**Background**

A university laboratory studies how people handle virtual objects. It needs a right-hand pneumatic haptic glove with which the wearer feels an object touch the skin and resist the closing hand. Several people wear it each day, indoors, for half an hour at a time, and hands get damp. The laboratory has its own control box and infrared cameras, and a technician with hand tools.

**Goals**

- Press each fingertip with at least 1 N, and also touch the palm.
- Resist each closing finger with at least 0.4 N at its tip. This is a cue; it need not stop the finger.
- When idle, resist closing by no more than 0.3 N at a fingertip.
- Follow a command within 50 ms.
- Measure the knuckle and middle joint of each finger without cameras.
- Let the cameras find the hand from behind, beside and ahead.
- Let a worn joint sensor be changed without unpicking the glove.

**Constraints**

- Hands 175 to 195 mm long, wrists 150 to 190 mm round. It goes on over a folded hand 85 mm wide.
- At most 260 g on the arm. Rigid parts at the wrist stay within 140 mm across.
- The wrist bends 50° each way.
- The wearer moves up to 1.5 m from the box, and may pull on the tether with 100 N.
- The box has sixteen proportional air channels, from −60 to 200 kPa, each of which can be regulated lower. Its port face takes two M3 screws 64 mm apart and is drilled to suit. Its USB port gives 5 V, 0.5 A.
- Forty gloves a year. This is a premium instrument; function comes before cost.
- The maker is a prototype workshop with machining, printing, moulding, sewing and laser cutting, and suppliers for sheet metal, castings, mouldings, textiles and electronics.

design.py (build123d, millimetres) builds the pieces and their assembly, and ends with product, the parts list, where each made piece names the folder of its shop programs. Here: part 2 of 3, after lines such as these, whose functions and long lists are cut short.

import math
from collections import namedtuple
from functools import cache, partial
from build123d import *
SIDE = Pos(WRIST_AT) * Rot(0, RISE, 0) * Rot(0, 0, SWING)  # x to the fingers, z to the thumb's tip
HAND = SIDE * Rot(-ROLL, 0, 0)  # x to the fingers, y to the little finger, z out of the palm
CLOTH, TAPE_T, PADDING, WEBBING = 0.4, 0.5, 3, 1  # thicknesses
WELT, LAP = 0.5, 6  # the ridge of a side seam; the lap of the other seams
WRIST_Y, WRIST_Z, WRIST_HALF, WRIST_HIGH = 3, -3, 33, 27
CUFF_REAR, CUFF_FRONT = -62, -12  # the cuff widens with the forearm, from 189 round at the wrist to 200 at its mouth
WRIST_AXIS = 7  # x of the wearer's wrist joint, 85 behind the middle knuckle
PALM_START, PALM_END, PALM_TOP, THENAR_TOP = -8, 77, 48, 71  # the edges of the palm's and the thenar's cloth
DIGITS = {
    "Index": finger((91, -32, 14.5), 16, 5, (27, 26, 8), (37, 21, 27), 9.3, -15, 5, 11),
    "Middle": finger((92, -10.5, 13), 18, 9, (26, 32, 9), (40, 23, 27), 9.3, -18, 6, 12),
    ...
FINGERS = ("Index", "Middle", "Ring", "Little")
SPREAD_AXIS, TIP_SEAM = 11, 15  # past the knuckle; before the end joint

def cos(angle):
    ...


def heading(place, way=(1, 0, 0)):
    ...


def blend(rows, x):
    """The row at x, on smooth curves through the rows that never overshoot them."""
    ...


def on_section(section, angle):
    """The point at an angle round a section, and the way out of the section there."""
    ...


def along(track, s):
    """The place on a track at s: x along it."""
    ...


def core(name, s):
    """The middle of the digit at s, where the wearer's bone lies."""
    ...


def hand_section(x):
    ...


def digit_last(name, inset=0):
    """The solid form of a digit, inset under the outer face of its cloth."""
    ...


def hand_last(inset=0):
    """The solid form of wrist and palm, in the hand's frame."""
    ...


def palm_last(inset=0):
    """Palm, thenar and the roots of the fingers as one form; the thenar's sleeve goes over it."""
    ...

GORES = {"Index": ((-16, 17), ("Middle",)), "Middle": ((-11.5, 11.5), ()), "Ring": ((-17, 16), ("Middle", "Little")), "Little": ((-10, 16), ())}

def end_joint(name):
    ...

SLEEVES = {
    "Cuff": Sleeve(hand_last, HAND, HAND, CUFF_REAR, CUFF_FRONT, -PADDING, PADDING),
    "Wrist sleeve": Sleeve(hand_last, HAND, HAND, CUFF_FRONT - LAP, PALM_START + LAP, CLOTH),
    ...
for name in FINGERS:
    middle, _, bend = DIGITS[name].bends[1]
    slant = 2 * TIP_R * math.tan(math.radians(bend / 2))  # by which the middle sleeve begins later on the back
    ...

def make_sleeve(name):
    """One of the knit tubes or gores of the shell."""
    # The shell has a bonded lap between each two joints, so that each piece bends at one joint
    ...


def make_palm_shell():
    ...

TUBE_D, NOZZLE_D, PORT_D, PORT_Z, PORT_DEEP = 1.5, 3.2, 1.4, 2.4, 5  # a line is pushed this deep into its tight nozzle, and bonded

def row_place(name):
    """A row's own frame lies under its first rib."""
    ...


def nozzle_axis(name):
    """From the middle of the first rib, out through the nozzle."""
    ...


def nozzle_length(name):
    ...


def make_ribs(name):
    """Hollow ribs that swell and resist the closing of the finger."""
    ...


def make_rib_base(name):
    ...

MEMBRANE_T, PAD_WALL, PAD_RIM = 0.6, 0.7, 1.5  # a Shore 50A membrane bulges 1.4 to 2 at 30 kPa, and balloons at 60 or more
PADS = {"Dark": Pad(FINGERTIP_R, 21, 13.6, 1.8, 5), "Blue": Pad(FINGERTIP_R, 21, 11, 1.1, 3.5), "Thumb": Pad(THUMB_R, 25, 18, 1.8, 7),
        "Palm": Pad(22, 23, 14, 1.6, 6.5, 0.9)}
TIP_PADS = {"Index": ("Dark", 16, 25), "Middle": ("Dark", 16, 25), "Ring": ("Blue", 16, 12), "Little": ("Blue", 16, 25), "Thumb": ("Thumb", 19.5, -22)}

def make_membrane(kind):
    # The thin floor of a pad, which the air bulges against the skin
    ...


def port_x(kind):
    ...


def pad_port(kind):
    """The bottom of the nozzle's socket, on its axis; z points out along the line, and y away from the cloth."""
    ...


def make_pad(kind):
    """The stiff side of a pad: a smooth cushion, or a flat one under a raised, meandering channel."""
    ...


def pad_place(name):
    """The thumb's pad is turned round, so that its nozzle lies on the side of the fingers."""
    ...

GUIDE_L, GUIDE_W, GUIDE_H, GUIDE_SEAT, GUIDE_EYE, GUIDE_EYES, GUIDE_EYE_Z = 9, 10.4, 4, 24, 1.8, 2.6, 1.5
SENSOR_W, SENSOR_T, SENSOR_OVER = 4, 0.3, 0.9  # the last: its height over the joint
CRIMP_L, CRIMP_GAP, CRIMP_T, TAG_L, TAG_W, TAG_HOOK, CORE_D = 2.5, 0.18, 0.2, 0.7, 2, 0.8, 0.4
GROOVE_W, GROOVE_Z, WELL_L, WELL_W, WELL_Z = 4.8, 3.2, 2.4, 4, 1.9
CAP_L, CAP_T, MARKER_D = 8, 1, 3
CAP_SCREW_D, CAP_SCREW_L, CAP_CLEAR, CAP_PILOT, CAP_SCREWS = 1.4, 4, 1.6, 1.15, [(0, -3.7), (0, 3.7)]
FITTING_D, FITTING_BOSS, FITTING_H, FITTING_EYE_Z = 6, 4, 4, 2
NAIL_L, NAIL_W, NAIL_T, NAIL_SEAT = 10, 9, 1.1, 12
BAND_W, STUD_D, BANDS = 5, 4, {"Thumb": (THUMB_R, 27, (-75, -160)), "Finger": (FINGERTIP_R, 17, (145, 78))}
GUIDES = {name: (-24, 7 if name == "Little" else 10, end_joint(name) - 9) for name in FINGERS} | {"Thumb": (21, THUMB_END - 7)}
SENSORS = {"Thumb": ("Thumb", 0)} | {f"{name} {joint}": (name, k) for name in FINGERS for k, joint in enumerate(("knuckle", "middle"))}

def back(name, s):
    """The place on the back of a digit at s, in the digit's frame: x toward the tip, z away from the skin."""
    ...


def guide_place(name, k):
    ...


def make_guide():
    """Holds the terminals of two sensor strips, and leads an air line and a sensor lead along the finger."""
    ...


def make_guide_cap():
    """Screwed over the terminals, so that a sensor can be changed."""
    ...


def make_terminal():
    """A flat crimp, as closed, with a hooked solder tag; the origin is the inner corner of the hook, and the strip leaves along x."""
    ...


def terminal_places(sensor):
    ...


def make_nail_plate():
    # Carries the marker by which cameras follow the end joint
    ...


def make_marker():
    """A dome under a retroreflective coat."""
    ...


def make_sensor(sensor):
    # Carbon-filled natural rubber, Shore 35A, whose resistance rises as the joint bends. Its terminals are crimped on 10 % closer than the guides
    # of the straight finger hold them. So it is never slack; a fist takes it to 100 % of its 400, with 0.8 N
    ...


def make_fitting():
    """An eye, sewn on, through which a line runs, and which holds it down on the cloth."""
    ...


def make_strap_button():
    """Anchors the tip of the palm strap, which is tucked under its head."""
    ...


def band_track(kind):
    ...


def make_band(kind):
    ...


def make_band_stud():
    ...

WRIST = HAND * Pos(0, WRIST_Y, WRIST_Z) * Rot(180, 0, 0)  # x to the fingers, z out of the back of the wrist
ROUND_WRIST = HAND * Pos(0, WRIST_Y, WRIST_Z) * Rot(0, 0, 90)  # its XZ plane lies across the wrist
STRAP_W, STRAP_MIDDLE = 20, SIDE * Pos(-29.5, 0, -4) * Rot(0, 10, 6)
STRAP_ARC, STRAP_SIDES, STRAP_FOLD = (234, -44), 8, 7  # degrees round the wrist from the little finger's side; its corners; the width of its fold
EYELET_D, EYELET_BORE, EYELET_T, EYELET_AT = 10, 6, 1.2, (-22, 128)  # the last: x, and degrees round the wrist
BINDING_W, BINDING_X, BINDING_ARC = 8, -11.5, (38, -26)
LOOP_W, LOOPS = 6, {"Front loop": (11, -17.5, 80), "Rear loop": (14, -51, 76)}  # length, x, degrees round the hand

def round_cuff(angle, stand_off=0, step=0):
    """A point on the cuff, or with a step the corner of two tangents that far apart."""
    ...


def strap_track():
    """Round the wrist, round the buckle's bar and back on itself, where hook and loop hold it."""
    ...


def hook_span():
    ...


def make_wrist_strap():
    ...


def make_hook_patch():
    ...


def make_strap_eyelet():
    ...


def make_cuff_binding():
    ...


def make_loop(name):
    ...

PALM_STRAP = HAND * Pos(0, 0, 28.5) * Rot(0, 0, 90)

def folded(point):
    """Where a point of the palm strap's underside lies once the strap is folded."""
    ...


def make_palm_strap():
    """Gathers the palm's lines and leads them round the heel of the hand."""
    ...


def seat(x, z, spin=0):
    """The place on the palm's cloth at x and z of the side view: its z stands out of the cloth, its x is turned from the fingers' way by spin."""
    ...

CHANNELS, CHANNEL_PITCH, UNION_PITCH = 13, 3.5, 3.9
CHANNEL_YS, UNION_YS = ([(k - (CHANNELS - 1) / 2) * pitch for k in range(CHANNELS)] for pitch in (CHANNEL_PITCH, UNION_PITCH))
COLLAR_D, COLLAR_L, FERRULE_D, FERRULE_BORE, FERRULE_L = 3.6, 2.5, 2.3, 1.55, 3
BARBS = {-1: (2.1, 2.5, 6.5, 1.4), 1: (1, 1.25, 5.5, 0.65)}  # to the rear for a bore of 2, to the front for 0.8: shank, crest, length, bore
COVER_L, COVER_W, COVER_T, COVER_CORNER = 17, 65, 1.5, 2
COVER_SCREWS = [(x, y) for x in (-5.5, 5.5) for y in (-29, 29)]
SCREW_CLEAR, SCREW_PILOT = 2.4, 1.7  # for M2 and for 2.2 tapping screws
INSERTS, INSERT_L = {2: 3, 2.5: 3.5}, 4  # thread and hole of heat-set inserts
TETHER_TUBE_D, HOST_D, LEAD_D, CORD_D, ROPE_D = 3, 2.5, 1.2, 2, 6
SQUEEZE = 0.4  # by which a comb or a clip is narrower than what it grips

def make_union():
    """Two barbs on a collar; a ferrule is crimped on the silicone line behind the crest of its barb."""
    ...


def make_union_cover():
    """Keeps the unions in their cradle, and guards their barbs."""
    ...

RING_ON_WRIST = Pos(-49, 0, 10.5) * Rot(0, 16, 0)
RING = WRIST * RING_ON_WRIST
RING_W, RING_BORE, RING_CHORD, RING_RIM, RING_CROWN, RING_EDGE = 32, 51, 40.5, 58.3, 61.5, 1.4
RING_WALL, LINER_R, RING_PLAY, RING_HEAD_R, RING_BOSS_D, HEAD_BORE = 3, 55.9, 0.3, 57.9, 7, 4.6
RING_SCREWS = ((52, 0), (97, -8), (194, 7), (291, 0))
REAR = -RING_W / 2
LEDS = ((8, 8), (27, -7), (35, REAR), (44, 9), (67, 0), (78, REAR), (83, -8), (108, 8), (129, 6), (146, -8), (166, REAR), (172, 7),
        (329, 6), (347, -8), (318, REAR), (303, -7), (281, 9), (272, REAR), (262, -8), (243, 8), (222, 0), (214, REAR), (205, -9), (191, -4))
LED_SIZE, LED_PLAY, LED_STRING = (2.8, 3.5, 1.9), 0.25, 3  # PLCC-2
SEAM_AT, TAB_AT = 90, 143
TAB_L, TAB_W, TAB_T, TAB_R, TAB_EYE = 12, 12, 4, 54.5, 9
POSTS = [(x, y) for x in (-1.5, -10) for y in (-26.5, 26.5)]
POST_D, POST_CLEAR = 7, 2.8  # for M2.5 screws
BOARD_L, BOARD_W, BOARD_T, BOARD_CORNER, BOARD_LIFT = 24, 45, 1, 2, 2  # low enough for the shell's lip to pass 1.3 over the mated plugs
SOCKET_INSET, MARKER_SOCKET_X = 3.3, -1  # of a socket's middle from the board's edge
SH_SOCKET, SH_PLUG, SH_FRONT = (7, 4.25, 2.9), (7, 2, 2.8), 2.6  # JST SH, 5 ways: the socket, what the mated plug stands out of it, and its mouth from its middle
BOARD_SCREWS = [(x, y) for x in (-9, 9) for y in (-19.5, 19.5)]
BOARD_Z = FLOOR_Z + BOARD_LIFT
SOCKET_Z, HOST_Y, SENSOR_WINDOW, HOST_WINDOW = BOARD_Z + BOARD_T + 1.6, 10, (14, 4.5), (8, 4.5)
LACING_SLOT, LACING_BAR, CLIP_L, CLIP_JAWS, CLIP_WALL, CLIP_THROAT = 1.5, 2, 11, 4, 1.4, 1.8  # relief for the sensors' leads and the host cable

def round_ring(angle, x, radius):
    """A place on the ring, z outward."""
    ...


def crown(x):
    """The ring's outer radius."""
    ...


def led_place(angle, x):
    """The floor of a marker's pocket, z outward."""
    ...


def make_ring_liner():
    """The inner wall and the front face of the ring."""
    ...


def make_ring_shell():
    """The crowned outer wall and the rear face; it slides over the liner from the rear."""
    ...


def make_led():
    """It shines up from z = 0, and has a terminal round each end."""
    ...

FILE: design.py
def make_marker_plug():
    """A side-entry socket with its plug pushed home; the origin is on the board under the socket's middle, and the wires leave toward -y."""
    with BuildPart() as mated:
        with Locations((0, -SH_FRONT)):
            Box(*SH_SOCKET, align=(Align.CENTER, Align.MIN, Align.MIN))
        with Locations((0, -SH_FRONT, SH_SOCKET[2])):
            Box(*SH_PLUG, align=(Align.CENTER, Align.MAX, Align.MAX))
    return mated.part


def marker_socket(way):
    """In the ring's frame."""
    return Pos(MARKER_SOCKET_X, way * (SOCKET_INSET - BOARD_W / 2), BOARD_Z + BOARD_T) * Rot(0, 0, 90 - 90 * way)


def make_ring_board():
    # Reads the stretch sensors and an inertial sensor, and flashes the infrared markers
    with BuildPart() as board:
        with BuildSketch():
            RectangleRounded(BOARD_L, BOARD_W, BOARD_CORNER)
            with Locations(*BOARD_SCREWS):
                Circle(SCREW_CLEAR / 2, mode=Mode.SUBTRACT)
        extrude(amount=BOARD_T)
    return board.part


# ---------------------------------------------------------------- wrist plate and tether
DECK_FRONT, DECK_REAR, DECK_Z, DECK_T, DECK_WINDOW = -13.5, -61, 32.5, 2, (-51, -35, 42)
SADDLES, SADDLE_T, SADDLE_W, SADDLE_LOW, SADDLE_STITCHES = (-15.5, -53), 4, 38, 22, (6, 6.5)  # stitch holes: count, pitch
CRADLE_X, CRADLE_Z, CRADLE_RIB, CRADLE_PLAY = -27, 40, 2, 0.2
UNION_Z = CRADLE_Z - CRADLE_PLAY - COLLAR_D / 2
CRADLE = WRIST * Pos(CRADLE_X, 0, CRADLE_Z)
COMB_X, COMB_L, COMB_W, COMB_Z, COMB_SCREWS, CLAMP_T, CLAMP_H, CLAMP_BACK = -58, 6, 60, 41.5, (-26.5, 26.5), 4, 7, 47
DECK_W, GIRDER_T = 65, 3.5
# The rope passes an ear beside the comb, 12 clear of the nearest tube, and ends in a crimped stop that bears on the ear's front
STOP_D, STOP_L, STOP_BORE, EAR_D, EAR_L, EAR_BORE = 9, 9, 4.8, 11, 7, ROPE_D + 0.5
ROPE_Y, ROPE_Z = -(DECK_W + STOP_D) / 2 - 0.5, DECK_Z + 1
ANCHOR = WRIST * Pos(DECK_REAR + EAR_L, ROPE_Y, ROPE_Z)
BAR_T, BAR_DEEP, BAR_SPAN, LUG_T, LUG_W = 4, 7, (-51, -21.5), 4, 8


def buckle_bar():
    """y and z of the bar that the wrist strap turns round, and the angle at which the strap pulls it."""
    track = strap_track()
    (first, _, _), (_, last, _) = track.arcs[STRAP_SIDES:STRAP_SIDES + 2]
    bar = WRIST.inverse() * ROUND_WRIST * along(track, (first + last) / 2) * Pos(0, 0, WEBBING + BAR_DEEP / 2 + 0.2)
    pull = heading(bar, (0, 0, 1))
    return bar.position.Y, bar.position.Z, math.degrees(math.atan2(pull.Z, pull.Y))


def make_wrist_plate():
    """Sewn to the back of the cuff; carries the unions, the ring, the strap's buckle, the comb that grips the tether's tubes and the ear that anchors its rope."""
    cuff, (bar_y, bar_z, pull), chord = WRIST.inverse() * HAND * hand_last(-PADDING), buckle_bar(), RING_ON_WRIST * Pos(0, 0, RING_CHORD)
    (count, pitch), underside = SADDLE_STITCHES, DECK_Z - DECK_T
    with BuildPart() as plate:
        with BuildSketch(Plane.YZ.offset(DECK_REAR)):
            with Locations((0, underside)):
                Rectangle(DECK_W, COMB_Z - underside, align=(Align.CENTER, Align.MIN))
            with Locations((0, DECK_Z)):
                Rectangle(DECK_W - 2 * GIRDER_T, COMB_Z - DECK_Z, align=(Align.CENTER, Align.MIN), mode=Mode.SUBTRACT)
        extrude(amount=DECK_FRONT - DECK_REAR)
        fillet(plate.edges().filter_by(Axis.Z).filter_by(lambda edge: abs(edge.center().Y) > DECK_W / 2 - 0.1), 1)
        for way, slot in ((-1, TETHER_TUBE_D), (1, FERRULE_D + CRADLE_PLAY)):
            with BuildSketch(Plane.YZ.offset(CRADLE_X + way * (COLLAR_L / 2 + CRADLE_PLAY))):
                with Locations((0, DECK_Z)):
                    Rectangle(DECK_W - GIRDER_T, CRADLE_Z - DECK_Z, align=(Align.CENTER, Align.MIN))
                with Locations(*((y, CRADLE_Z) for y in UNION_YS)):
                    SlotCenterToCenter(2 * (CRADLE_Z - UNION_Z), slot, rotation=90, mode=Mode.SUBTRACT)
            extrude(amount=way * CRADLE_RIB)
        with Locations(*((CRADLE_X + x, y, DECK_Z) for x, y in COVER_SCREWS)):
            Cylinder(3.2, CRADLE_Z - DECK_Z, align=(Align.CENTER, Align.CENTER, Align.MIN))
        with Locations((CRADLE_X, 0, CRADLE_Z)):
            Box(COVER_L + 4 * CRADLE_PLAY, 2 * DECK_W, 2 * COVER_T, align=(Align.CENTER, Align.CENTER, Align.MIN), mode=Mode.SUBTRACT)
        with BuildSketch(Plane.XY.offset(DECK_Z)):
            with Locations((sum(DECK_WINDOW[:2]) / 2, 0)):
                RectangleRounded(DECK_WINDOW[1] - DECK_WINDOW[0], DECK_WINDOW[2], 2)
        extrude(amount=-DECK_T, mode=Mode.SUBTRACT)
        with Locations(*((x, 0, SADDLE_LOW) for x in SADDLES)):
            Box(SADDLE_T, SADDLE_W, DECK_Z - SADDLE_LOW, align=(Align.CENTER, Align.CENTER, Align.MIN))
        with Locations(*((x, 0, DECK_Z) for x in SADDLES)):
            Box(1.6, count * pitch - 3, 1, mode=Mode.SUBTRACT)  # sinks the thread
            with GridLocations(1, pitch, 1, count):
                Hole(0.6, DECK_Z - SADDLE_LOW)
        for x in BAR_SPAN:
            with BuildSketch(Plane.YZ.offset(x)):
                with Locations((bar_y, bar_z)):
                    Circle(LUG_W / 2)
                edge = math.copysign(DECK_W / 2, bar_y)
                Polygon((bar_y - LUG_W / 2, bar_z), (bar_y + LUG_W / 2, bar_z), (edge + LUG_W, underside), (edge, underside), align=None)
            extrude(amount=LUG_T / 2, both=True)
        with BuildSketch(Plane.YZ.offset(BAR_SPAN[0])):
            with Locations((bar_y, bar_z)):
                SlotOverall(BAR_DEEP, BAR_T, rotation=pull)
        extrude(amount=BAR_SPAN[1] - BAR_SPAN[0])
        add(cuff, mode=Mode.SUBTRACT)
        for post in POSTS:
            top = chord * Pos(post)
            with Locations(top):
                Cylinder(POST_D / 2, (top.position.Z - DECK_Z + DECK_T / 2) / cos(RING_ON_WRIST.orientation.Y), align=(Align.CENTER, Align.CENTER, Align.MAX))
                Hole(INSERTS[2.5] / 2, INSERT_L + 2)
        with Locations((COMB_X, 0, DECK_Z)):
            Box(COMB_L, COMB_W, COMB_Z - DECK_Z, align=(Align.CENTER, Align.CENTER, Align.MIN))
        with BuildSketch(Plane.YZ.offset(COMB_X)):
            with Locations(*((y, COMB_Z) for y in CHANNEL_YS)):
                Circle((TETHER_TUBE_D - SQUEEZE) / 2)
        extrude(amount=COMB_L / 2, both=True, mode=Mode.SUBTRACT)
        with BuildSketch(Plane.YZ.offset(DECK_REAR)):
            root = GIRDER_T - DECK_W / 2
            Polygon((ROPE_Y, ROPE_Z - EAR_D / 2), (root, underside), (root, COMB_Z), (ROPE_Y, ROPE_Z + EAR_D / 2), align=None)
            with Locations((ROPE_Y, ROPE_Z)):
                Circle(EAR_D / 2)
                Circle(EAR_BORE / 2, mode=Mode.SUBTRACT)
        extrude(amount=EAR_L)
        mouth = plate.edges().filter_by(GeomType.CIRCLE).filter_by(lambda edge: abs(edge.radius - EAR_BORE / 2) < 0.01)
        fillet(mouth.sort_by(Axis.X)[0], 1)
        with Locations(*((CRADLE_X + x, y, CRADLE_Z) for x, y in COVER_SCREWS)):
            Hole(INSERTS[2] / 2, INSERT_L + 1)
        with Locations(*((COMB_X, y, COMB_Z) for y in COMB_SCREWS)):
            Hole(SCREW_PILOT / 2, 6.5)
    return plate.part


def make_rope_stop():
    """An aluminium sleeve, as crimped on the rope until its braid is packed solid."""
    with BuildPart() as stop:
        with BuildSketch(Plane.YZ):
            Circle(STOP_D / 2)
            Circle(STOP_BORE / 2, mode=Mode.SUBTRACT)
        extrude(amount=STOP_L)
    return stop.part


def make_tube_clamp():
    with BuildPart() as clamp:
        for width, height in ((COMB_W + 2, CLAMP_T), (CLAMP_BACK, CLAMP_H)):
            Box(COMB_L, width, height, align=(Align.CENTER, Align.CENTER, Align.MIN))
        chamfer(clamp.faces().sort_by(Axis.Z)[-1].edges(), 0.5)
        with BuildSketch(Plane.YZ):
            with Locations(*((y, 0) for y in CHANNEL_YS)):
                Circle((TETHER_TUBE_D - SQUEEZE) / 2)
        extrude(amount=COMB_L, both=True, mode=Mode.SUBTRACT)
        with Locations(*((0, y, CLAMP_T) for y in COMB_SCREWS)):
            Hole(SCREW_CLEAR / 2)
    return clamp.part


PLUG, USB = Pos(82, 28, 0) * Rot(0, 0, -40), Pos(84, 62, 4) * Rot(0, 0, 50)
PLUG_L, PLUG_W, PLUG_H, PLUG_KEY, PLUG_SOCKET, PLUG_PITCH, PLUG_ROWS, POTTING = 16, 72, 14, 4, 8, 4, (3.5, -2.5), 0.1
PLUG_BOLTS, PLUG_BOLT_D = ((0, -32), (0, 32)), 3.4  # for the control box's two M3 thumb screws
# Each port: x, y, socket, through hole
PLUG_PORTS = {f"Tube {k}": (PLUG_ROWS[1], y * PLUG_PITCH / CHANNEL_PITCH, TETHER_TUBE_D + POTTING, 2) for k, y in enumerate(CHANNEL_YS)}
PLUG_PORTS |= {"Rope": (PLUG_ROWS[0], -22, ROPE_D + POTTING, 2), "Cord": (PLUG_ROWS[0], 22, TETHER_TUBE_D + POTTING, 2)}
USB_GRIP, USB_SHELL = (28, 16, 8), (12, 12, 4.5)  # USB-A


def make_tether_plug():
    """The tubes, the rope and the lanyard are potted in this block, which is screwed onto a gasket on the control box; one cut corner keys it."""
    with BuildPart() as plug:
        with BuildSketch() as outline:
            Rectangle(PLUG_L, PLUG_W)
            chamfer(outline.vertices().group_by(Axis.X)[0].sort_by(Axis.Y)[-1], PLUG_KEY)
            with Locations(*PLUG_BOLTS):
                Circle(PLUG_BOLT_D / 2, mode=Mode.SUBTRACT)
        extrude(amount=PLUG_H)
        for x, y, socket, bore in PLUG_PORTS.values():
            with Locations((x, y, PLUG_H)):
                CounterBoreHole(bore / 2, socket / 2, PLUG_SOCKET)
    return plug.part


def make_usb_plug():
    with BuildPart() as plug:
        Box(*USB_GRIP, align=(Align.MIN, Align.CENTER, Align.CENTER))
        fillet(plug.edges(), 1.5)
        with Locations((USB_GRIP[0], 0, 0)):
            Box(*USB_SHELL, align=(Align.MIN, Align.CENTER, Align.CENTER))
        with BuildSketch(Plane.YZ.offset(USB_GRIP[0] + USB_SHELL[0])):
            Rectangle(*(size - 0.6 for size in USB_SHELL[1:]))
        extrude(amount=-9, mode=Mode.SUBTRACT)
    return plug.part


# ---------------------------------------------------------------- where the small pieces sit
# On the palm: x and z of the side view, and spin
CUSHIONS = ((15, 48, 220, 0.5), (11.5, 23, 200, 0.4), (6, 4, 85, 0.1))  # and lift; the last, under the strap
PALM_FITTINGS = {"Index": (55, 30.5, 5), "Middle": (54.5, 22, 0), "Ring": (49, 11, 5), "Little": (42.5, -11, 10)}
WEB_FITTING, BUTTON = (64.5, 26, 15), (32.5, 30.5)
THUMB_FITTING = (59, -160)  # s and degrees round the thumb
EDGE_FITTING = (72, -25)  # x and degrees round the hand
ALL_GUIDES = [(name, k) for name in DIGITS for k in range(len(GUIDES[name]))]
GUIDE_BODIES = {name: ("palm", f"{name} root", f"{name} middle") for name in FINGERS} | {"Thumb": ("thenar", "thumb knuckle")}


def round_digit(name, s, angle, lift=0):
    """A place on a round part of a digit, so many degrees round from its crest."""
    return DIGITS[name].root * core(name, s) * Rot(-angle, 0, 0) * Pos(0, 0, blend(DIGITS[name].rows, s)[1] / 2 + lift)


def nail_place(name):
    from_tip, inset = (12, 0) if name == "Thumb" else (15, CLOTH)
    bone = core(name, DIGITS[name].tip - from_tip)
    down = Axis(bone.position, heading(bone, (0, 0, -1)))
    point, normal = max(digit_last(name, inset).find_intersection_points(down), key=lambda hit: hit[0].dot(down.direction))
    return DIGITS[name].root * Plane(point, x_dir=normal.cross(Vector(0, 1, 0)), z_dir=normal).location


def band_place(name):
    _, from_tip, (first, _) = BANDS["Thumb" if name == "Thumb" else "Finger"]
    return DIGITS[name].root * core(name, DIGITS[name].tip - from_tip) * Rot(-first, 0, 0) * Rot(0, 0, -90)


def round_hand(x, angle, lift=0):
    """A place on the hand's last, z out of the cloth: 0 is the little finger's side, 90 the palm, -90 the back."""
    def point(x, angle):
        return on_section(hand_section(x)._replace(welt=0), angle)[0]

    way, across = point(x + 1, angle) - point(x - 1, angle), point(x, angle - 1) - point(x, angle + 1)
    return HAND * Plane(point(x, angle), x_dir=way, z_dir=way.cross(across)).location * Pos(0, 0, lift)


def edge_seat():
    """On the edge of the hand, where the root of the little finger swells out of it."""
    place = SIDE.inverse() * round_hand(*EDGE_FITTING)
    out, way = Axis(place.position, heading(place, (0, 0, 1))), heading(place)
    point, normal = max(palm_last().find_intersection_points(out), key=lambda hit: hit[0].dot(out.direction))
    return SIDE * Plane(point, x_dir=way - normal * way.dot(normal), z_dir=normal).location


def sleeve(name):
    return SLEEVES[name].frame * make_sleeve(name)


def on_row(name):
    return DIGITS[name].root * row_place(name)


def pads(kind):
    if kind == "Palm":
        return [seat(*place) * Pos(0, 0, lift) for *place, lift in CUSHIONS]
    return [pad_place(name) for name, pad in TIP_PADS.items() if pad[0] == kind]


def guides(lift=0):
    return [place * Pos(0, 0, lift) for place in (*(guide_place(*which) for which in ALL_GUIDES), WRIST_GUIDE)]


def loop_place(name):
    _, x, angle = LOOPS[name]
    return round_hand(x, angle, PADDING)


def on_union(channel, x=0):
    return WRIST * Pos(CRADLE_X + x, UNION_YS[channel], UNION_Z)


def on_chord(x, y, lift=0):
    return RING * Pos(x, y, RING_CHORD + lift)


def eyelet_place():
    x, angle = EYELET_AT
    track, wanted = strap_track(), Vector(round_cuff(angle)[0], 0, round_cuff(angle)[1])
    nearest = min((along(track, s) for s in range(round(track.arcs[STRAP_SIDES][0]))), key=lambda place: (place.position - wanted).length)
    return ROUND_WRIST * nearest * Pos(0, -x, WEBBING)


STUD = band_place("Thumb") * along(band_track("Thumb"), band_track("Thumb").length - STUD_D / 2) * Pos(0, 0, TAPE_T)
BINDING = Pos((HAND * Pos(BINDING_X, 0, 0)).position - HAND.position) * ROUND_WRIST
WRIST_GUIDE = round_hand(-5.5, 146, -0.1) * Rot(0, 0, 90) * Rot(-5, 0, 0)  # it bridges the step at the palm shell's hem
TAB = RING * round_ring(TAB_AT, -RING_W / 2, TAB_R)


# ---------------------------------------------------------------- standard parts
def make_screw(d, length, head_d, head_h):
    """A pan-head screw with a cross recess."""
    with BuildPart() as screw:
        Cylinder(head_d / 2, head_h, align=(Align.CENTER, Align.CENTER, Align.MIN))
        fillet(screw.faces().sort_by(Axis.Z)[-1].edges(), head_h / 2)
        Cylinder(d / 2, length, align=(Align.CENTER, Align.CENTER, Align.MAX))
        chamfer(screw.faces().sort_by(Axis.Z)[0].edges(), 0.3)
        with BuildSketch(Plane.XY.offset(head_h)):
            Rectangle(d, d / 4)
            Rectangle(d / 4, d)
        extrude(amount=-head_h / 2, mode=Mode.SUBTRACT)
    return screw.part


def make_tapping_screw(length):
    return make_screw(2.2, length, 4.2, 1.8)


def make_cap_screw():
    return make_screw(CAP_SCREW_D, CAP_SCREW_L, 2.7, 1.15)


def make_insert(thread):
    with BuildPart() as insert:
        Cylinder(INSERTS[thread] / 2, INSERT_L, align=(Align.CENTER, Align.CENTER, Align.MAX))
        Hole(thread / 2)
    return insert.part


# ---------------------------------------------------------------- lines, leads and tether
def xyz(vector, digits=2):
    return [round(v, digits) for v in vector]


def run(d, finish, *stops):
    """A cable through stops: (body, place), or (body, place, its heading in that place's frame)."""
    points, through = [stop[1].position for stop in stops], []
    for k, (body, place, *way) in enumerate(stops):
        legs = [b - a for a, b in zip(points[max(k - 1, 0):k + 1], points[max(k - 1, 0) + 1:k + 2])]
        direction = heading(place, *way) if way else sum((leg / leg.length ** 2 for leg in legs), Vector())
        through.append([body, xyz(points[k]), xyz(direction.normalized(), 3)])
    return {"d": d, "finish": finish, "through": through}


FORE, AFT, IN, OUT = (1, 0, 0), (-1, 0, 0), (0, 0, -1), (0, 0, 1)
BLACK, CLEAR, PALE = "black rubber", "clear", "#c4a39e fabric"
# Lines are silicone, 1.5 x 0.8, each in one length from its chamber to its union; they slide in the eyes. The tether's tubes are polyurethane, 3 x 2.
# The sensors' leads are fast at each guide: elastic cable that can stretch 40 %, in loops that a fist stretches by 15 % at most.
COIL_R, LOOP_START = 10, 10.5  # radius of the slack; how far from a guide's middle a loop has come out from under the sensor


def side(x, y, z, body="palm"):
    return body, SIDE * Pos(x, y, z)


def over(x, z, lift=1.2, body="palm"):
    return body, seat(x, z) * Pos(0, 0, lift)


def eye(body, place, y, z, length):
    """Rearward through the eye of a guide or a fitting."""
    return [(body, place * Pos(x, y, z), AFT) for x in (length / 2 + 0.5, -length / 2 - 0.5)]


def onto_union(channel):
    return [("forearm", on_union(channel, x), AFT) for x in (COVER_L, COLLAR_L / 2 + 0.5)]


def coil(x, angle, turns, lift=1.6):
    # Slack on the back of the hand: a turn gives 35 before it is three diameters tight, a bent wrist asks 35 and a fist 20 more
    place = round_hand(x, angle, lift + COIL_R)
    return [("palm", place * Pos(0, 0.5 * (k - 2 * turns), 0) * Rot(0, 90 * k, 0) * Pos(0, 0, -COIL_R), AFT) for k in range(4 * turns + 1)]


def from_port(body, place, kind):
    """Out of a pad's nozzle."""
    return [(body, place * pad_port(kind) * Pos(0, 0, z), OUT) for z in (0.1, PORT_DEEP + 0.3)]


# The palm's seven lines, in the order of their channels: the way to the strap (x, z, lift), and the slack behind it (x, y, z)
PALM_LINES = {
    "Little": (((33, -13, 1.5),), ((26, 21, -72), (24, 10, -78), (16, 0, -70), (7, -5, -54))),
    "Ring": (((38, 11, 2.5), (29, 4, 3.5), (26, -9, 1.6)), ((3, 17, -55), (-8, 12, -58), (-7, 7, -70), (3, 2, -77), (15, -2, -72), (18, -7, -61), (9, -11, -48))),
    "Middle": (((42, 19, 3), (28, 14, 2), (23, 6, 3), (29, 1, 6), (41, 1, 6), (54, -11, 7), (55, -25, 6)),
               ((42, 29, -37), (24, 24, -50), (7, 12, -61), (1, 1, -60), (4, -10, -48))),
    "Index": (((42, 25, 5.5), (30, 17, 4), (20.5, 0, 1.6)), ((6, 10, -58), (5, -4, -51), (5, -14, -42))),
    "Thumb": (((58, 18, 4), (50, 16, 1.5), (40, 16.5, 1.3), (25, 18, 1.5), (18, 2, 1.3)), ((4, 10, -55), (3, -4, -48), (5, -17, -39))),
    "Ball": (((17, 9, 3), (16, 0, 3)), ((2, 10, -52), (0, -4, -47), (4, -19, -36.5))),
    "Heel": (((1, 19, 2.5), (9, 16, 2.8), (15, 7, 2.6)), ((0, 10, -49), (-2, -4, -44), (4, -21, -34))),
}
HEEL_LOOP = ((-12, 29, 8), (-18, 25, 22), (-8, 21, 29))


def from_row(name):
    """Out of a row's nozzle."""
    mouth = on_row(name) * nozzle_axis(name).offset(nozzle_length(name)).location
    return [("palm", mouth * Pos(0, 0, z), OUT) for z in (1 - PORT_DEEP, 0.3)]


FEEDS = {"Index": ((70, -1.5, 29.5), (63, 2, 31)), "Thumb": ((69.5, 7, 40), (75.5, 5, 34))}


def to_fitting(name):
    """From a row's nozzle through its fitting on the palm."""
    fitting = seat(*PALM_FITTINGS.get(name, WEB_FITTING))
    return [*from_row(name), *(side(*point) for point in FEEDS.get(name, ())), *eye("palm", fitting, 0, FITTING_EYE_Z, FITTING_BOSS)]


def palm_line(channel, name):
    """From a rib row or a cushion, under the palm strap and round the heel of the hand to its union."""
    way, slack = PALM_LINES[name]
    if name in DIGITS:
        start = to_fitting(name)
    else:
        start = from_port("palm", pads("Palm")[2 if name == "Heel" else 1], "Palm") + [side(*point) for point in HEEL_LOOP * (name == "Heel")]
    lanes = ((48, -21 + 2.6 * channel, 1.2), (68 - 1.5 * channel, -24 + 3 * channel, 2.5), (83 - 3 * channel, -21 + 3 * channel, 6))
    strap = [("palm", PALM_STRAP * folded((x, y)) * Pos(0, 0, -deep)) for x, y, deep in lanes if name != "Middle"]
    return run(TUBE_D, BLACK, *start, *(over(*point) for point in way), *strap, *(side(*point) for point in slack), *onto_union(channel))


def casing(name):
    """A tunnel of the knit over a finger's line, from the nozzle to the fitting."""
    return run(TUBE_D + CLOTH, PALE, *to_fitting(name)[1:-1])


# The corded seams of the palm: x and z of the side view
SEAM_D, THREAD = 0.8, "#6e4a47 fabric"
PALM_SEAMS = (((60, 38.5), (50, 40), (38, 41), (31, 40.5), (23, 39), (16, 37), (9, 34.5), (1, 31)), ((57.5, 50), (53.5, 45), (49.5, 40)),
              ((76, 12), (70, 13.5), (61, 15.5), (52, 17), (39, 18), (26, 18.5)), ((76, -3.5), (64, -3.5), (58, -3), (54, -2.5), (50, -2.5), (35, -4.5)))
THUMB_SEAMS = (("thumb knuckle", ((54.5, 80), (49, 74), (45.5, 71.5))), ("thenar", ((44, 70.5), (38.5, 68), (28.5, 64), (22, 60.5))),
               ("thenar", ((64.5, 40), (60.5, 46), (59, 56), (60, 63))))
PIPING_D, HEEL_PIPING = 1.4, (((3, 14.5), (-2, 15), (-7.5, 15)), ((0, 14), (-5, 10), (-6, 3), (-5, -3)))
# On the cuff: x and degrees round the wrist
CUFF_SEAMS = (((-16, -4), (-21, -4)), ((-16, -7), (-21, -7)), ((-19, 66), (-20, 54), (-21, 42), (-22, 30), (-22.5, 17), (-22.5, 8), (-22, 0)))
STITCH_ROWS, STITCHES, STITCH_PITCH, STITCH_L, THREAD_D = (0.5, 2, 3.5), 7, 2.5, 1.5, 0.4  # the first: from the end of the hook patch


def bar_tack():
    """The rows of stitches that hold the end of the hook patch, across the strap's tail."""
    track, middle, stitches = strap_track(), Plane(STRAP_MIDDLE), []
    for row in STITCH_ROWS:
        place = ROUND_WRIST * along(track, hook_span()[1] - row)
        centre = -middle.to_local_coords(place.position).X / middle.x_dir.dot(heading(place, (0, 1, 0)))
        for y in (centre + (k - (STITCHES - 1) / 2) * STITCH_PITCH for k in range(STITCHES)):
            stitches.append(run(THREAD_D, "#77777f fabric", *(("forearm", place * Pos(0, y + end * STITCH_L / 2, -THREAD_D / 2)) for end in (-1, 1))))
    return stitches


def seams():
    def cord(d, finish, body, seam):
        return run(d, finish, *(over(x, z, d / 2 + CLOTH * (PALM_TOP - LAP < z < THENAR_TOP), body) for x, z in seam))

    palm = [cord(SEAM_D, THREAD, "palm", seam) for seam in PALM_SEAMS] + [cord(PIPING_D, PALE, "palm", seam) for seam in HEEL_PIPING]
    cuff = [run(SEAM_D, "#b01848 fabric", *(("forearm", round_hand(x, angle, PADDING + SEAM_D / 2)) for x, angle in seam)) for seam in CUFF_SEAMS]
    return palm + [cord(SEAM_D, THREAD, *seam) for seam in THUMB_SEAMS] + cuff + bar_tack()


def along_finger(name, y, loops):
    """Through the guides of a finger, with a loop of slack (along, sideways, outward) over each joint, which starts out from under the sensor."""
    def aside(k, body, way):
        return body, guide_place(name, k) * Pos(way * LOOP_START, math.copysign(SENSOR_W, y), GUIDE_EYE_Z)

    stops, carriers = [], GUIDE_BODIES[name]
    for (k, between), loop in zip(((2, "root"), (1, "knuckle")), loops):
        apex = DIGITS[name].root * back(name, sum(GUIDES[name][k - 1:k + 1]) / 2)
        stops += eye(carriers[k], guide_place(name, k), y, GUIDE_EYE_Z, GUIDE_L)
        stops += [aside(k, carriers[k], -1), (f"{name} {between}", apex * Pos(loop))]
        stops += [aside(k - 1, carriers[k - 1], 1)] * (len(loops) == 2)
    return stops + eye("palm", guide_place(name, 0), y, GUIDE_EYE_Z, GUIDE_L) * (len(loops) == 2)


# Degrees round the hand at which each finger's line and lead cross its back, and the slack of their loops
OVER_BACK = {"Little": (-50, -70), "Ring": (-72, -80), "Middle": (-103, -95), "Index": (-132, -112)}
LINE_LOOPS = {"Little": ((3, -9, 6),), "Ring": ((15, -12, 16), (0, -8, 2))} | dict.fromkeys(("Middle", "Index"), ((0, -10, 7), (0, -8, 2)))
LEAD_LOOPS = {"Little": ((0, 13, 8), (0, 11, 6)), "Ring": ((0, 10, 7), (0, 12, 9))} | dict.fromkeys(("Middle", "Index"), ((0, 11, 7), (0, 11, 7)))


def finger_line(channel, name):
    """From a tip pad round to the back of its finger; the little finger's then follows the edge of the hand, under the palm strap."""
    kind, from_tip, _ = TIP_PADS[name]
    s, body, (first, second) = DIGITS[name].tip - from_tip + port_x(kind), f"{name} tip", OVER_BACK[name]
    spiral = [(body, round_digit(name, at, angle, lift)) for at, angle, lift in ((s, -88, 1.8), (min(s - 1, end_joint(name) + 6), -128, 1.2))]
    way = [("palm", round_hand(48, first, 3.6)), *coil(32, (first + second) / 2, 2), ("palm", round_hand(12, second, 8))]
    if name == "Little":
        way = [("Little root", round_digit(name, 14, 115, 3)), ("Little knuckle", round_digit(name, -4, 112, 2.6)),
               *eye("palm", edge_seat(), 0, FITTING_EYE_Z, FITTING_BOSS), ("palm", round_hand(61, -25, 1)), ("palm", round_hand(54, -8, 3)),
               side(40, 23, -41), side(20, 15, -58), side(5, -2, -62), side(3, -18, -42)]
    return run(TUBE_D, BLACK, *from_port(body, pad_place(name), kind), *spiral, *along_finger(name, -GUIDE_EYES / 2, LINE_LOOPS[name]),
               *way, *onto_union(channel))


def into_ring(k):
    """Over the unions and through the ring's front face to the sensors' socket."""
    y = (k - 2) * 2
    return [("forearm", WRIST * Pos(-2, 3 * y, 45)), *(("forearm", RING * Pos(x, y, SOCKET_Z), AFT) for x in (RING_W / 2 + 2, BOARD_L / 2))]


def lead_end(body, place, y):
    """A lead ends in the well of its last guide."""
    return body, place * Pos(0, y, GUIDE_EYE_Z), AFT


def sensor_cores():
    """From the lead in each guide's well up to the tags: a core for each sensor, and a common return on the guide between two."""
    cores = []
    for sensor, (name, k) in SENSORS.items():
        y = GUIDE_EYES / 2 * (-1 if name == "Thumb" else 1)
        for end, tag in enumerate(terminal_places(sensor)):
            body = GUIDE_BODIES[name][k + end]
            cores.append(run(CORE_D, "#b02020 plastic", (body, tag * Pos(-CRIMP_T - CORE_D / 2, 0, 0)), (body, guide_place(name, k + end) * Pos(0, y, WELL_Z))))
    return cores


def finger_lead(k, name):
    first, second = OVER_BACK[name]
    return run(LEAD_D, BLACK, lead_end(f"{name} middle", guide_place(name, 2), GUIDE_EYES / 2), *along_finger(name, GUIDE_EYES / 2, LEAD_LOOPS[name])[1:],
               ("palm", round_hand(46, first - 7, 3)), *coil(26, (first + second) / 2 - 9, 1), ("palm", round_hand(10, second - 6, 12)), *into_ring(k))


def thumb_cables():
    fitting, far = round_digit("Thumb", *THUMB_FITTING), -GUIDE_EYES / 2
    line = run(TUBE_D, BLACK, *from_port("thumb tip", pad_place("Thumb"), "Thumb"),
               *(("thumb tip", round_digit("Thumb", s, angle, lift)) for s, angle, lift in ((62, 95, 1.3), (65, 144, 1.9), (66.5, -175, 1.9))),
               *eye("thumb tip", fitting, 0, FITTING_EYE_Z, FITTING_BOSS), side(52, -6, 103, "thumb knuckle"), side(41, -13, 94, "thumb knuckle"),
               side(45, -23, 81, "thumb knuckle"), side(36, -28, 62, "thumb knuckle"), side(27, -31, 42), *coil(16, -152, 1, 3), *onto_union(11))
    lead = run(LEAD_D, BLACK, lead_end("thumb knuckle", guide_place("Thumb", 1), far), eye("thumb knuckle", guide_place("Thumb", 1), far, GUIDE_EYE_Z, GUIDE_L)[1],
               ("thumb knuckle", DIGITS["Thumb"].root * back("Thumb", 28) * Pos(0, -14, 7)),
               *eye("thenar", guide_place("Thumb", 0), far, GUIDE_EYE_Z, GUIDE_L),
               side(14, -18, 54, "thenar"), side(24, -31, 40), *coil(12, -138, 1, 6), *into_ring(4))
    cushion = run(TUBE_D, BLACK, *from_port("thumb base", pads("Palm")[0], "Palm"), side(18.5, 10, 33), side(8, 7, 32.5), side(-1, 4, 32.5),
                  *eye("wrist", WRIST_GUIDE, -GUIDE_EYES / 2, GUIDE_EYE_Z, GUIDE_L), ("palm", round_hand(1, 180, 5)), ("palm", round_hand(8, -145, 10)), *onto_union(12))
    return [line, lead, cushion]


# The markers' wires are bonded along the shell's inner wall, where they pass 1 or more over the liner's bosses as the shell slides on.
# They go round the shell's own bosses in lanes, and reach their socket in a bight that lets it be unplugged with the shell drawn back.
WIRE_D, WIRE_LANE, WIRE_ENTRY = 0.6, 4.5, (37, 7)

WIRE_BIGHT = ((-2, 26.5, 47.8), (-8, 26.5, 47.3), (-10.5, 28.5, 47), (-8, 31, 46.6), (2, 32, 46.6))


def led_wire(way, number, *ends):
    """On one side of the ring, from a terminal of one marker, or from the socket, to another: (marker, terminal) or None."""
    def mark(end):
        return (LEDS[end[0]][0], max(LEDS[end[0]][1], REAR + RING_WALL + 1.5)) if end else (way * WIRE_ENTRY[0] % 360, WIRE_ENTRY[1])

    def terminal(end):
        if end:
            return [led_place(*LEDS[end[0]]) * Pos(0, way * end[1] * (LED_SIZE[1] / 2 - 0.4), -LED_SIZE[2] - WIRE_D / 2)]
        bight = [Pos(x, -way * y, z) for x, y, z in WIRE_BIGHT]
        return [marker_socket(way) * Pos(number - 2, -SH_FRONT - SH_PLUG[1], SH_SOCKET[2] / 2), *bight, on_wall(*mark(end))]

    def on_wall(angle, x):
        return round_ring(angle, x, crown(x) - RING_WALL - WIRE_D / 2 - 0.1)

    (a, _), (b, _) = marks = [mark(end) for end in ends]
    passed = sorted((angle for angle, _ in RING_SCREWS if min(a, b) + 4 < angle < max(a, b) - 4), reverse=b < a)
    marks[1:1] = [(angle + math.copysign(4, b - a) * k, way * (WIRE_LANE + WIRE_D * number)) for angle in passed for k in (-1, 1)]
    wall = [on_wall(a + (b - a) * k / steps, u + (v - u) * k / steps) for (a, u), (b, v) in zip(marks, marks[1:])
            for steps in [math.ceil(math.hypot(b - a, v - u) / 10)] for k in range(steps)]
    return run(WIRE_D, "#b02020 plastic", *(("forearm", RING * place) for place in (*terminal(ends[0]), *wall[1:], *reversed(terminal(ends[1])))))


def led_wires():
    """Four strings of three on each side; each has its own feed, and their returns run on from one to the next."""
    wires, half = [], len(LEDS) // 2
    for way, start in ((1, 0), (-1, half)):
        firsts = range(start, start + half, LED_STRING)
        returns = [(first + LED_STRING - 1, -1) for first in firsts] + [None]
        for number, first in enumerate(firsts):
            wires += [led_wire(way, number, None, (first, 1)), led_wire(way, len(firsts), *returns[number:number + 2])]
            wires += [led_wire(way, 0, (k, -1), (k + 1, 1)) for k in range(first, first + LED_STRING - 1)]
    return wires


def down_to_plug(port, d, finish, *stops):
    x, y, *_ = PLUG_PORTS[port]
    return run(d, finish, *(("forearm", *stop) for stop in stops), ("forearm", PLUG * Pos(x, y, PLUG_H + 4), IN),
               ("forearm", PLUG * Pos(x, y, PLUG_H - PLUG_SOCKET + 1), IN))


def tether():
    # The tether is 2 m long; it is drawn only as far as the floor
    # Its rope is the shortest of them, so that the wrist plate takes a tug, and not the tubes or the ring
    def comb(y, z):
        return [(WRIST * Pos(COMB_X + x, y, z), AFT) for x in (COMB_L / 2 + 1, -COMB_L / 2 - 1)]

    tubes = [down_to_plug(f"Tube {k}", TETHER_TUBE_D, CLEAR, *((on_union(k, x), AFT) for x in (-COLLAR_L / 2 - 0.2, -BARBS[-1][2])),
                          (WRIST * Pos(CRADLE_X - 15, y, UNION_Z + 1),), *comb(y, COMB_Z), (Pos(69 + 0.4 * y, 32 + 0.72 * y, 84 + 0.6 * y),))
             for k, y in enumerate(CHANNEL_YS)]
    rope = down_to_plug("Rope", ROPE_D, "#18181a fabric", *((ANCHOR * Pos(x, 0, 0), AFT) for x in (STOP_L, -EAR_L - 1)), (Pos(57, 6, 72),), (Pos(65, 8, 45),))
    host = run(HOST_D, BLACK, *(("forearm", RING * Pos(x, HOST_Y, SOCKET_Z), AFT) for x in (-BOARD_L / 2, -RING_W / 2 - CLIP_L - 1)),
               ("forearm", Pos(72, 56, 86)), ("forearm", Pos(80, 55, 54)), ("forearm", USB * Pos(-12, 0, 16), IN), ("forearm", USB, FORE))
    cord = down_to_plug("Cord", CORD_D, BLACK, *((TAB * Pos(-TAB_EYE, y, 0), (0, 1, 0)) for y in (-TAB_W / 2, TAB_W / 2)), (Pos(93, -32, 95),), (Pos(93, -10, 55),))
    return [*tubes, rope, host, cord]


def all_cables():
    lines = [palm_line(k, name) for k, name in enumerate(PALM_LINES)] + [finger_line(len(PALM_LINES) + k, name) for k, name in enumerate(OVER_BACK)]
    leads = [finger_lead(k, name) for k, name in enumerate(OVER_BACK)] + sensor_cores() + led_wires()
    return lines + thumb_cables() + leads + tether() + [casing(name) for name in FINGERS] + seams()


if __name__ == "__main__":
    guide, cap, marker, fitting = make_guide(), make_guide_cap(), make_marker(), make_fitting()
    shell_screw, board_screw, cap_screw = make_tapping_screw(6.5), make_tapping_screw(5), make_cap_screw()
    led, union, terminal = make_led(), make_union(), make_terminal()
    assembly = Compound(children=[
        SIDE * make_palm_shell(),  # Palm shell-1
        sleeve("Cuff"),  # Cuff-1
        sleeve("Wrist sleeve"),  # Wrist sleeve-1
        sleeve("Thenar sleeve"),  # Thenar sleeve-1
        sleeve("Thumb knuckle sleeve"),  # Thumb knuckle sleeve-1
        sleeve("Index tip sleeve"),  # Index tip sleeve-1
        sleeve("Middle tip sleeve"),  # Middle tip sleeve-1
        sleeve("Ring tip sleeve"),  # Ring tip sleeve-1
        sleeve("Little tip sleeve"),  # Little tip sleeve-1
        sleeve("Thumb tip sleeve"),  # Thumb tip sleeve-1
        sleeve("Index knuckle sleeve"),  # Index knuckle sleeve-1
        sleeve("Index middle sleeve"),  # Index middle sleeve-1
        sleeve("Middle knuckle sleeve"),  # Middle knuckle sleeve-1
        sleeve("Middle middle sleeve"),  # Middle middle sleeve-1
        sleeve("Ring knuckle sleeve"),  # Ring knuckle sleeve-1
        sleeve("Ring middle sleeve"),  # Ring middle sleeve-1
        sleeve("Little knuckle sleeve"),  # Little knuckle sleeve-1
        sleeve("Little middle sleeve"),  # Little middle sleeve-1
        on_row("Index") * make_ribs("Index"),  # Index ribs-1
        on_row("Middle") * make_ribs("Middle"),  # Middle ribs-1
        on_row("Ring") * make_ribs("Ring"),  # Ring ribs-1
        on_row("Little") * make_ribs("Little"),  # Little ribs-1
        on_row("Thumb") * make_ribs("Thumb"),  # Thumb ribs-1
        on_row("Index") * make_rib_base("Index"),  # Index rib base-1
        on_row("Middle") * make_rib_base("Middle"),  # Middle rib base-1
        on_row("Ring") * make_rib_base("Ring"),  # Ring rib base-1
        on_row("Little") * make_rib_base("Little"),  # Little rib base-1
        on_row("Thumb") * make_rib_base("Thumb"),  # Thumb rib base-1
        *[place * make_pad("Dark") for place in pads("Dark")],  # Dark pad
        *[place * make_membrane("Dark") for place in pads("Dark")],  # Dark pad membrane
        *[place * make_pad("Blue") for place in pads("Blue")],  # Blue pad
        *[place * make_membrane("Blue") for place in pads("Blue")],  # Blue pad membrane
        *[place * make_pad("Thumb") for place in pads("Thumb")],  # Thumb pad
        *[place * make_membrane("Thumb") for place in pads("Thumb")],  # Thumb pad membrane
        *[place * make_pad("Palm") for place in pads("Palm")],  # Palm pad
        *[place * make_membrane("Palm") for place in pads("Palm")],  # Palm pad membrane
        DIGITS["Thumb"].root * make_sensor("Thumb"),  # Thumb sensor-1
        DIGITS["Index"].root * make_sensor("Index knuckle"),  # Index knuckle sensor-1
        DIGITS["Index"].root * make_sensor("Index middle"),  # Index middle sensor-1
        DIGITS["Middle"].root * make_sensor("Middle knuckle"),  # Middle knuckle sensor-1
        DIGITS["Middle"].root * make_sensor("Middle middle"),  # Middle middle sensor-1
        DIGITS["Ring"].root * make_sensor("Ring knuckle"),  # Ring knuckle sensor-1
        DIGITS["Ring"].root * make_sensor("Ring middle"),  # Ring middle sensor-1
        DIGITS["Little"].root * make_sensor("Little knuckle"),  # Little knuckle sensor-1
        DIGITS["Little"].root * make_sensor("Little middle"),  # Little middle sensor-1
        *[place * terminal for sensor in SENSORS for place in terminal_places(sensor)],  # Sensor terminal
        *[place * guide for place in guides()[:-3]],  # Red guide
        guide_place("Thumb", 0) * guide,  # Grey guide-1
        guide_place("Thumb", 1) * guide,  # Orange guide-1
        WRIST_GUIDE * guide,  # Black guide-1
        *[place * cap for place in guides(GUIDE_H)],  # Guide cap
        *[place * Pos(x, y) * cap_screw for place in guides(GUIDE_H + CAP_T) for x, y in CAP_SCREWS],  # Cap screw
        *[nail_place(name) * make_nail_plate() for name in DIGITS],  # Nail plate
        *[place * marker for place in (*guides(GUIDE_H + CAP_T), *(nail_place(name) * Pos(0, 0, NAIL_T) for name in DIGITS))],  # Marker
        *[place * fitting for place in (*(seat(*PALM_FITTINGS[name]) for name in FINGERS[:2]), edge_seat())],  # Pale fitting
        *[seat(*PALM_FITTINGS[name]) * fitting for name in FINGERS[2:]],  # Black fitting
        *[place * fitting for place in (seat(*WEB_FITTING), round_digit("Thumb", *THUMB_FITTING))],  # Orange fitting
        seat(*BUTTON) * make_strap_button(),  # Strap button-1
        band_place("Thumb") * make_band("Thumb"),  # Thumb band-1
        *[band_place(name) * make_band("Finger") for name in FINGERS[:2]],  # Finger band
        STUD * make_band_stud(),  # Band stud-1
        PALM_STRAP * make_palm_strap(),  # Palm strap-1
        ROUND_WRIST * make_wrist_strap(),  # Wrist strap-1
        ROUND_WRIST * make_hook_patch(),  # Hook patch-1
        eyelet_place() * make_strap_eyelet(),  # Strap eyelet-1
        BINDING * make_cuff_binding(),  # Cuff binding-1
        loop_place("Front loop") * make_loop("Front loop"),  # Front loop-1
        loop_place("Rear loop") * make_loop("Rear loop"),  # Rear loop-1
        WRIST * make_wrist_plate(),  # Wrist plate-1
        *[on_chord(*post) * make_insert(2.5) for post in POSTS],  # Post insert
        *[CRADLE * Pos(x, y) * make_insert(2) for x, y in COVER_SCREWS],  # Cover insert
        *[on_union(k) * union for k in range(CHANNELS)],  # Line union
        CRADLE * make_union_cover(),  # Union cover-1
        *[CRADLE * Pos(x, y, COVER_T) * make_screw(2, 5, 4, 1.6) for x, y in COVER_SCREWS],  # Cover screw
        WRIST * Pos(COMB_X, 0, COMB_Z) * make_tube_clamp(),  # Tube clamp-1
        *[WRIST * Pos(COMB_X, y, COMB_Z + CLAMP_T) * make_tapping_screw(9.5) for y in COMB_SCREWS],  # Clamp screw
        ANCHOR * make_rope_stop(),  # Rope stop-1
        RING * make_ring_liner(),  # Ring liner-1
        *[on_chord(*post, RING_WALL) * make_screw(2.5, 6, 5, 2.1) for post in POSTS],  # Post screw
        RING * Pos(0, 0, BOARD_Z) * make_ring_board(),  # Ring board-1
        *[RING * Pos(x, y, BOARD_Z + BOARD_T) * board_screw for x, y in BOARD_SCREWS],  # Board screw
        *[RING * marker_socket(way) * make_marker_plug() for way in (1, -1)],  # Marker plug
        RING * make_ring_shell(),  # Ring shell-1
        *[RING * round_ring(*at, RING_HEAD_R) * shell_screw for at in RING_SCREWS],  # Shell screw
        *[RING * led_place(*at) * led for at in LEDS],  # Infrared LED
        PLUG * make_tether_plug(),  # Tether plug-1
        USB * make_usb_plug(),  # Host plug-1
    ])

    # ------------------------------------------------------------ pieces
    MESH, RUBBER, RESIN, NYLON, TAPE = "#c29d96 fabric", "#141416 rubber", "#141416 plastic", "#1b1d24 plastic", "#2a2829 fabric"
    PAD_COLOURS = {"Dark": "#4b4d52 rubber", "Blue": "#1f8fdc rubber", "Thumb": "#696a7c rubber", "Palm": "#625f6b rubber"}

    def made(material, finish, *names, folder=None):
        return {name: {"folder": folder or name.lower().replace(" ", "_"), "material": material, "finish": finish} for name in names}

    def copies(name, count):
        return [f"{name}-{k + 1}" for k in range(count)]

    pieces = made("fabric", MESH, "Palm shell", *SLEEVES) | made("fabric", "#f22a72 fabric", "Cuff") | made("fabric", "#f2401f fabric", "Palm strap")
    pieces |= made("fabric", TAPE, "Wrist strap", "Hook patch", "Cuff binding", "Thumb band", "Finger band", *LOOPS)
    for name in DIGITS:
        pieces |= made("silicone", RUBBER, f"{name} ribs") | made("silicone", "#b9a0a0 rubber", f"{name} rib base")
    for name in SENSORS:
        pieces |= made("rubber", "#a8949a rubber" if name == "Thumb" else "#5a3433 rubber", f"{name} sensor")
    for kind, colour in PAD_COLOURS.items():
        pieces |= made("silicone", colour, f"{kind} pad") | made("silicone", "#dcc8c6 rubber" if PADS[kind].border else colour, f"{kind} pad membrane")
    for name, colour in {"Red guide": "#d5222a plastic", "Grey guide": "#a8949a plastic", "Orange guide": "#e8802a plastic", "Black guide": RESIN}.items():
        pieces |= made("resin", colour, name, folder="guide")
    for name, colour in {"Pale fitting": "#b8908a plastic", "Black fitting": RESIN, "Orange fitting": "#f4652c plastic"}.items():
        pieces |= made("resin", colour, name, folder="fitting")
    pieces |= made("resin", RESIN, "Guide cap", "Strap button") | made("resin", "#e6e6e8 plastic", "Band stud") | made("resin", "#e6e6e8 paint", "Marker")
    pieces |= made("resin", "#ead9d6 plastic", "Nail plate") | made("resin", "#9aa0a8 plastic", "Strap eyelet")
    pieces |= made("PA12", NYLON, "Wrist plate", "Tube clamp", "Ring liner", "Ring shell")
    pieces |= made("PVC", "#55585e plastic", "Tether plug") | made("stainless steel 304", "stainless steel", "Union cover") | made("FR4", "green", "Ring board")
    pieces |= {"Line union": {"bought": "barbed reducing union 2 x 0.8 with crimp ferrule, 10 bar", "material": "stainless steel 303", "finish": "stainless steel", "grams": 0.35},
               "Infrared LED": {"bought": "infrared LED PLCC-2 850 nm 20 mA 120 degrees", "material": "PC", "finish": "#4a4a58 plastic", "grams": 0.03},
               "Host plug": {"bought": "USB-A plug with a 3.3 V serial converter, moulded on a 2.5 mm cable", "material": "PVC", "finish": RESIN, "grams": 8},
               "Sensor terminal": {"bought": "flat crimp terminal with solder tag for 4 mm foil, gold-plated", "material": "phosphor bronze", "finish": "brass", "grams": 0.05},
               "Marker plug": {"bought": "JST SH connector, 5 ways, 1 A: socket SM05B-SRSS-TB with plug SHR-05V-S-B", "material": "PA6",
                               "finish": "#e8e2d0 plastic", "grams": 0.15},
               "Rope stop": {"bought": "crimped stop sleeve for 6 mm rope", "material": "aluminium 5052-H32", "finish": "aluminium", "grams": 0.9},
               "Cap screw": {"bought": "TAPPING 1.4x4"},
               "Cover screw": {"bought": "ISO7045 M2x5"}, "Cover insert": {"bought": "INSERT M2x4"}, "Clamp screw": {"bought": "TAPPING 2.2x9.5"},
               "Board screw": {"bought": "TAPPING 2.2x5"}, "Shell screw": {"bought": "TAPPING 2.2x6.5", "finish": "blackened steel"},
               "Post screw": {"bought": "ISO7045 M2.5x6"}, "Post insert": {"bought": "INSERT M2.5x4"}}

    # ------------------------------------------------------------ bodies, seams and axes
    guide_of = dict(zip([*ALL_GUIDES, "wrist"], [*copies("Red guide", 12), "Grey guide-1", "Orange guide-1", "Black guide-1"]))
    stack = {which: [guide_of[which], f"Guide cap-{k + 1}", f"Marker-{k + 1}", f"Cap screw-{2 * k + 1}", f"Cap screw-{2 * k + 2}"] for k, which in enumerate(guide_of)}
    terminals = {sensor: [f"Sensor terminal-{2 * k + end}" for end in (1, 2)] for k, sensor in enumerate(SENSORS)}
    nail = {name: [f"Nail plate-{k + 1}", f"Marker-{len(stack) + k + 1}"] for k, name in enumerate(DIGITS)}
    pad_of = {name: f"{kind} pad-{[pad[0] for pad in TIP_PADS.values()][:k + 1].count(kind)}" for k, (name, (kind, _, _)) in enumerate(TIP_PADS.items())}
    on_palm = [*copies("Pale fitting", 2), *copies("Black fitting", 2), "Orange fitting-1", "Strap button-1"]
    bodies = {"forearm": ["Cuff-1"], "wrist": ["Wrist sleeve-1", *stack["wrist"]], "palm": ["Palm shell-1", "Palm strap-1", "Pale fitting-3", *on_palm]}
    joins = [[*layers[1:3], "glue"] for layers in stack.values()]
    joints, slings, bends, drives, tools = [], [], [], [], []

    def sew(*names):
        joins.extend([a, b, "sew"] for a, b in zip(names, names[1:]))

    def glue(base, *names):
        # Silicone is bonded to silicone with silicone adhesive, cloth to cloth with stretch film under heat, all else with epoxy or fabric glue
        joins.extend([name, base, "glue"] for name in names)

    def lap(*names):
        # The laps round a digit are bonded on the last with stretch film; they have no stitches, and stretch and fold with the knit
        for under, over in zip(names, names[1:]):
            glue(under, over)

    def hinge(name, on, place, way, low, high, cloth, **more):
        joints.append({"name": name, "type": "hinge", "on": on, "moves": more.pop("moves", name), "at": xyz(place.position),
                       "axis": xyz(heading(place, way), 4), "range": [low, high], "flexes": cloth, **more})

    def membrane(pad):
        return pad.replace("-", " membrane-")

    def fit_pad(pad, cloth, body):
        bodies[body].append(pad)
        sew(membrane(pad), cloth)  # cured onto the knit with fresh silicone, which keys into the mesh; no stitch pierces it
        glue(membrane(pad), pad)

    def fit_row(name, body, last_body, fixed_cloth, *cloths):
        ribs, base = f"{name} ribs-1", f"{name} rib base-1"
        bodies[body] += [ribs, base]
        slings.extend([piece, "palm", last_body] for piece in (ribs, base))  # rubber that follows the cloth under it over two joints
        glue(base, ribs)
        for cloth in ("Palm shell-1", *cloths):
            sew(base, cloth)
        sew("Palm shell-1", ribs, cloths[-1])
        drives.append({"joint": f"{name} knuckle", "by": [fixed_cloth, ribs], **RIB_DRIVE})
        return ribs, base

    def fit_sensor(sensor):
        name, k = SENSORS[sensor]
        strip, ends = f"{sensor} sensor-1", GUIDE_BODIES[name][k:k + 2]
        bodies[ends[0]].append(strip)
        slings.append([strip, *ends])
        for body, copy in zip(ends, terminals[sensor]):
            bodies[body].append(copy)
            joins.append([strip, copy, "crimp"])

    def fit_tip(name, body):
        kind, pad, place = TIP_PADS[name][0], pad_of[name], pad_place(name)
        fit_pad(pad, f"{name} tip sleeve-1", body)
        bodies[body] += nail[name]
        glue(nail[name][0], nail[name][1], f"{name} tip sleeve-1")
        bodies[f"{name} pad"] = [membrane(pad)]
        hinge(f"{name} pad", body, place * Pos(PAD_RIM - PADS[kind].length / 2, 0, MEMBRANE_T / 2), (0, 1, 0), 0, 10, membrane(pad))
        drives.append({"joint": f"{name} pad", "by": [pad, membrane(pad)], "rated": 0.01, "peak": 0.015, "speed": 400})
        tools.append({"on": pad, "at": xyz(place.position), "payload_kg": 0})

    CURL, SPREAD, HELD = (0, -1, 0), 15, {"holds_by": "hand"}  # the wearer's skeleton is the pivot of every joint, and the knit bends with it
    # A swollen row bears as a strut 15 from the axis: 4 N at 200 kPa, and 5.3 N as the finger closes on it: a cue of 1 N at the fingertip.
    RIB_DRIVE = {"rated": 0.06, "peak": 0.08, "speed": 300}
    hinge("wrist sideways", "forearm", HAND * Pos(CUFF_FRONT, WRIST_Y, WRIST_Z), OUT, -20, 30, "Wrist sleeve-1", moves="wrist", **HELD)
    hinge("wrist flexion", "wrist", HAND * Pos(WRIST_AXIS, WRIST_Y, WRIST_Z), CURL, -60, 60, "Palm shell-1", moves="palm", **HELD)
    sew("Cuff-1", "Wrist sleeve-1", "Palm shell-1", "Palm strap-1")
    for name in ("Pale fitting-3", *on_palm[:-1]):
        sew("Palm shell-1", name)
    glue("Palm shell-1", "Strap button-1", "Black guide-1")
    glue("Wrist sleeve-1", "Black guide-1")
    for name in FINGERS:
        digit, cloth = DIGITS[name], [f"{name} {part} sleeve-1" for part in ("knuckle", "middle", "tip")]
        knuckle, root, middle, tip = (f"{name} {part}" for part in ("knuckle", "root", "middle", "tip"))
        bodies |= {knuckle: [], root: [cloth[0]], middle: [cloth[1]], tip: [cloth[2]]}
        lap("Palm shell-1", *cloth)
        for k, (body, under) in enumerate(zip(GUIDE_BODIES[name], ("Palm shell-1", *cloth))):
            bodies[body] += stack[name, k]
            glue(under, guide_of[name, k])
        row = fit_row(name, knuckle, middle, "Palm shell-1", *cloth[:2])
        fit_sensor(knuckle)
        fit_sensor(middle)
        axes, drawn = [digit.root * core(name, s) for s, _, _ in digit.bends], [angle for _, _, angle in digit.bends]
        # A finger has its whole range once the others are spread away from it
        apart = {f"{other} spread": SPREAD * (1 if FINGERS.index(other) > FINGERS.index(name) else -1) for other in FINGERS if other != name}
        # Curled far, the pad gathers the knit behind it, and both meet the soft end of the row
        bends += [[soft, other] for soft in (cloth[1], *row) for other in (pad_of[name], membrane(pad_of[name]))] + [[cloth[2], other] for other in row]
        bends += [[cloth[0], f"{other} {part} sleeve-1"] for other in GORES[name][1] for part in ("knuckle", "middle", "tip")]
        hinge(f"{name} spread", knuckle, digit.root * core(name, SPREAD_AXIS), OUT, -SPREAD, SPREAD, cloth[0], moves=root, after=apart, **HELD)
        hinge(knuckle, "palm", axes[0], CURL, -drawn[0], 90 - drawn[0], cloth[0], after=apart)
        hinge(middle, root, axes[1], CURL, -drawn[1], 100 - drawn[1], cloth[1], after=apart, **HELD)
        hinge(f"{name} end", middle, axes[2], CURL, -drawn[2], 70 - drawn[2], cloth[2], moves=tip, after=apart, **HELD)
        fit_tip(name, tip)
    # Fingers that close up press their cloth on each other's rows
    for pair in zip(FINGERS, FINGERS[1:]):
        bends += [[f"{a} {part} sleeve-1", f"{b} {layer}-1"] for a, b in (pair, pair[::-1]) for part in ("knuckle", "middle", "tip") for layer in ("ribs", "rib base")]
    for name, band in zip(FINGERS, copies("Finger band", 2)):
        bodies[f"{name} tip"].append(band)
        sew(f"{name} tip sleeve-1", band)

    thumb, saddle = DIGITS["Thumb"], SIDE * Pos(6, -10, 39) * Rot(0, -8, 0)
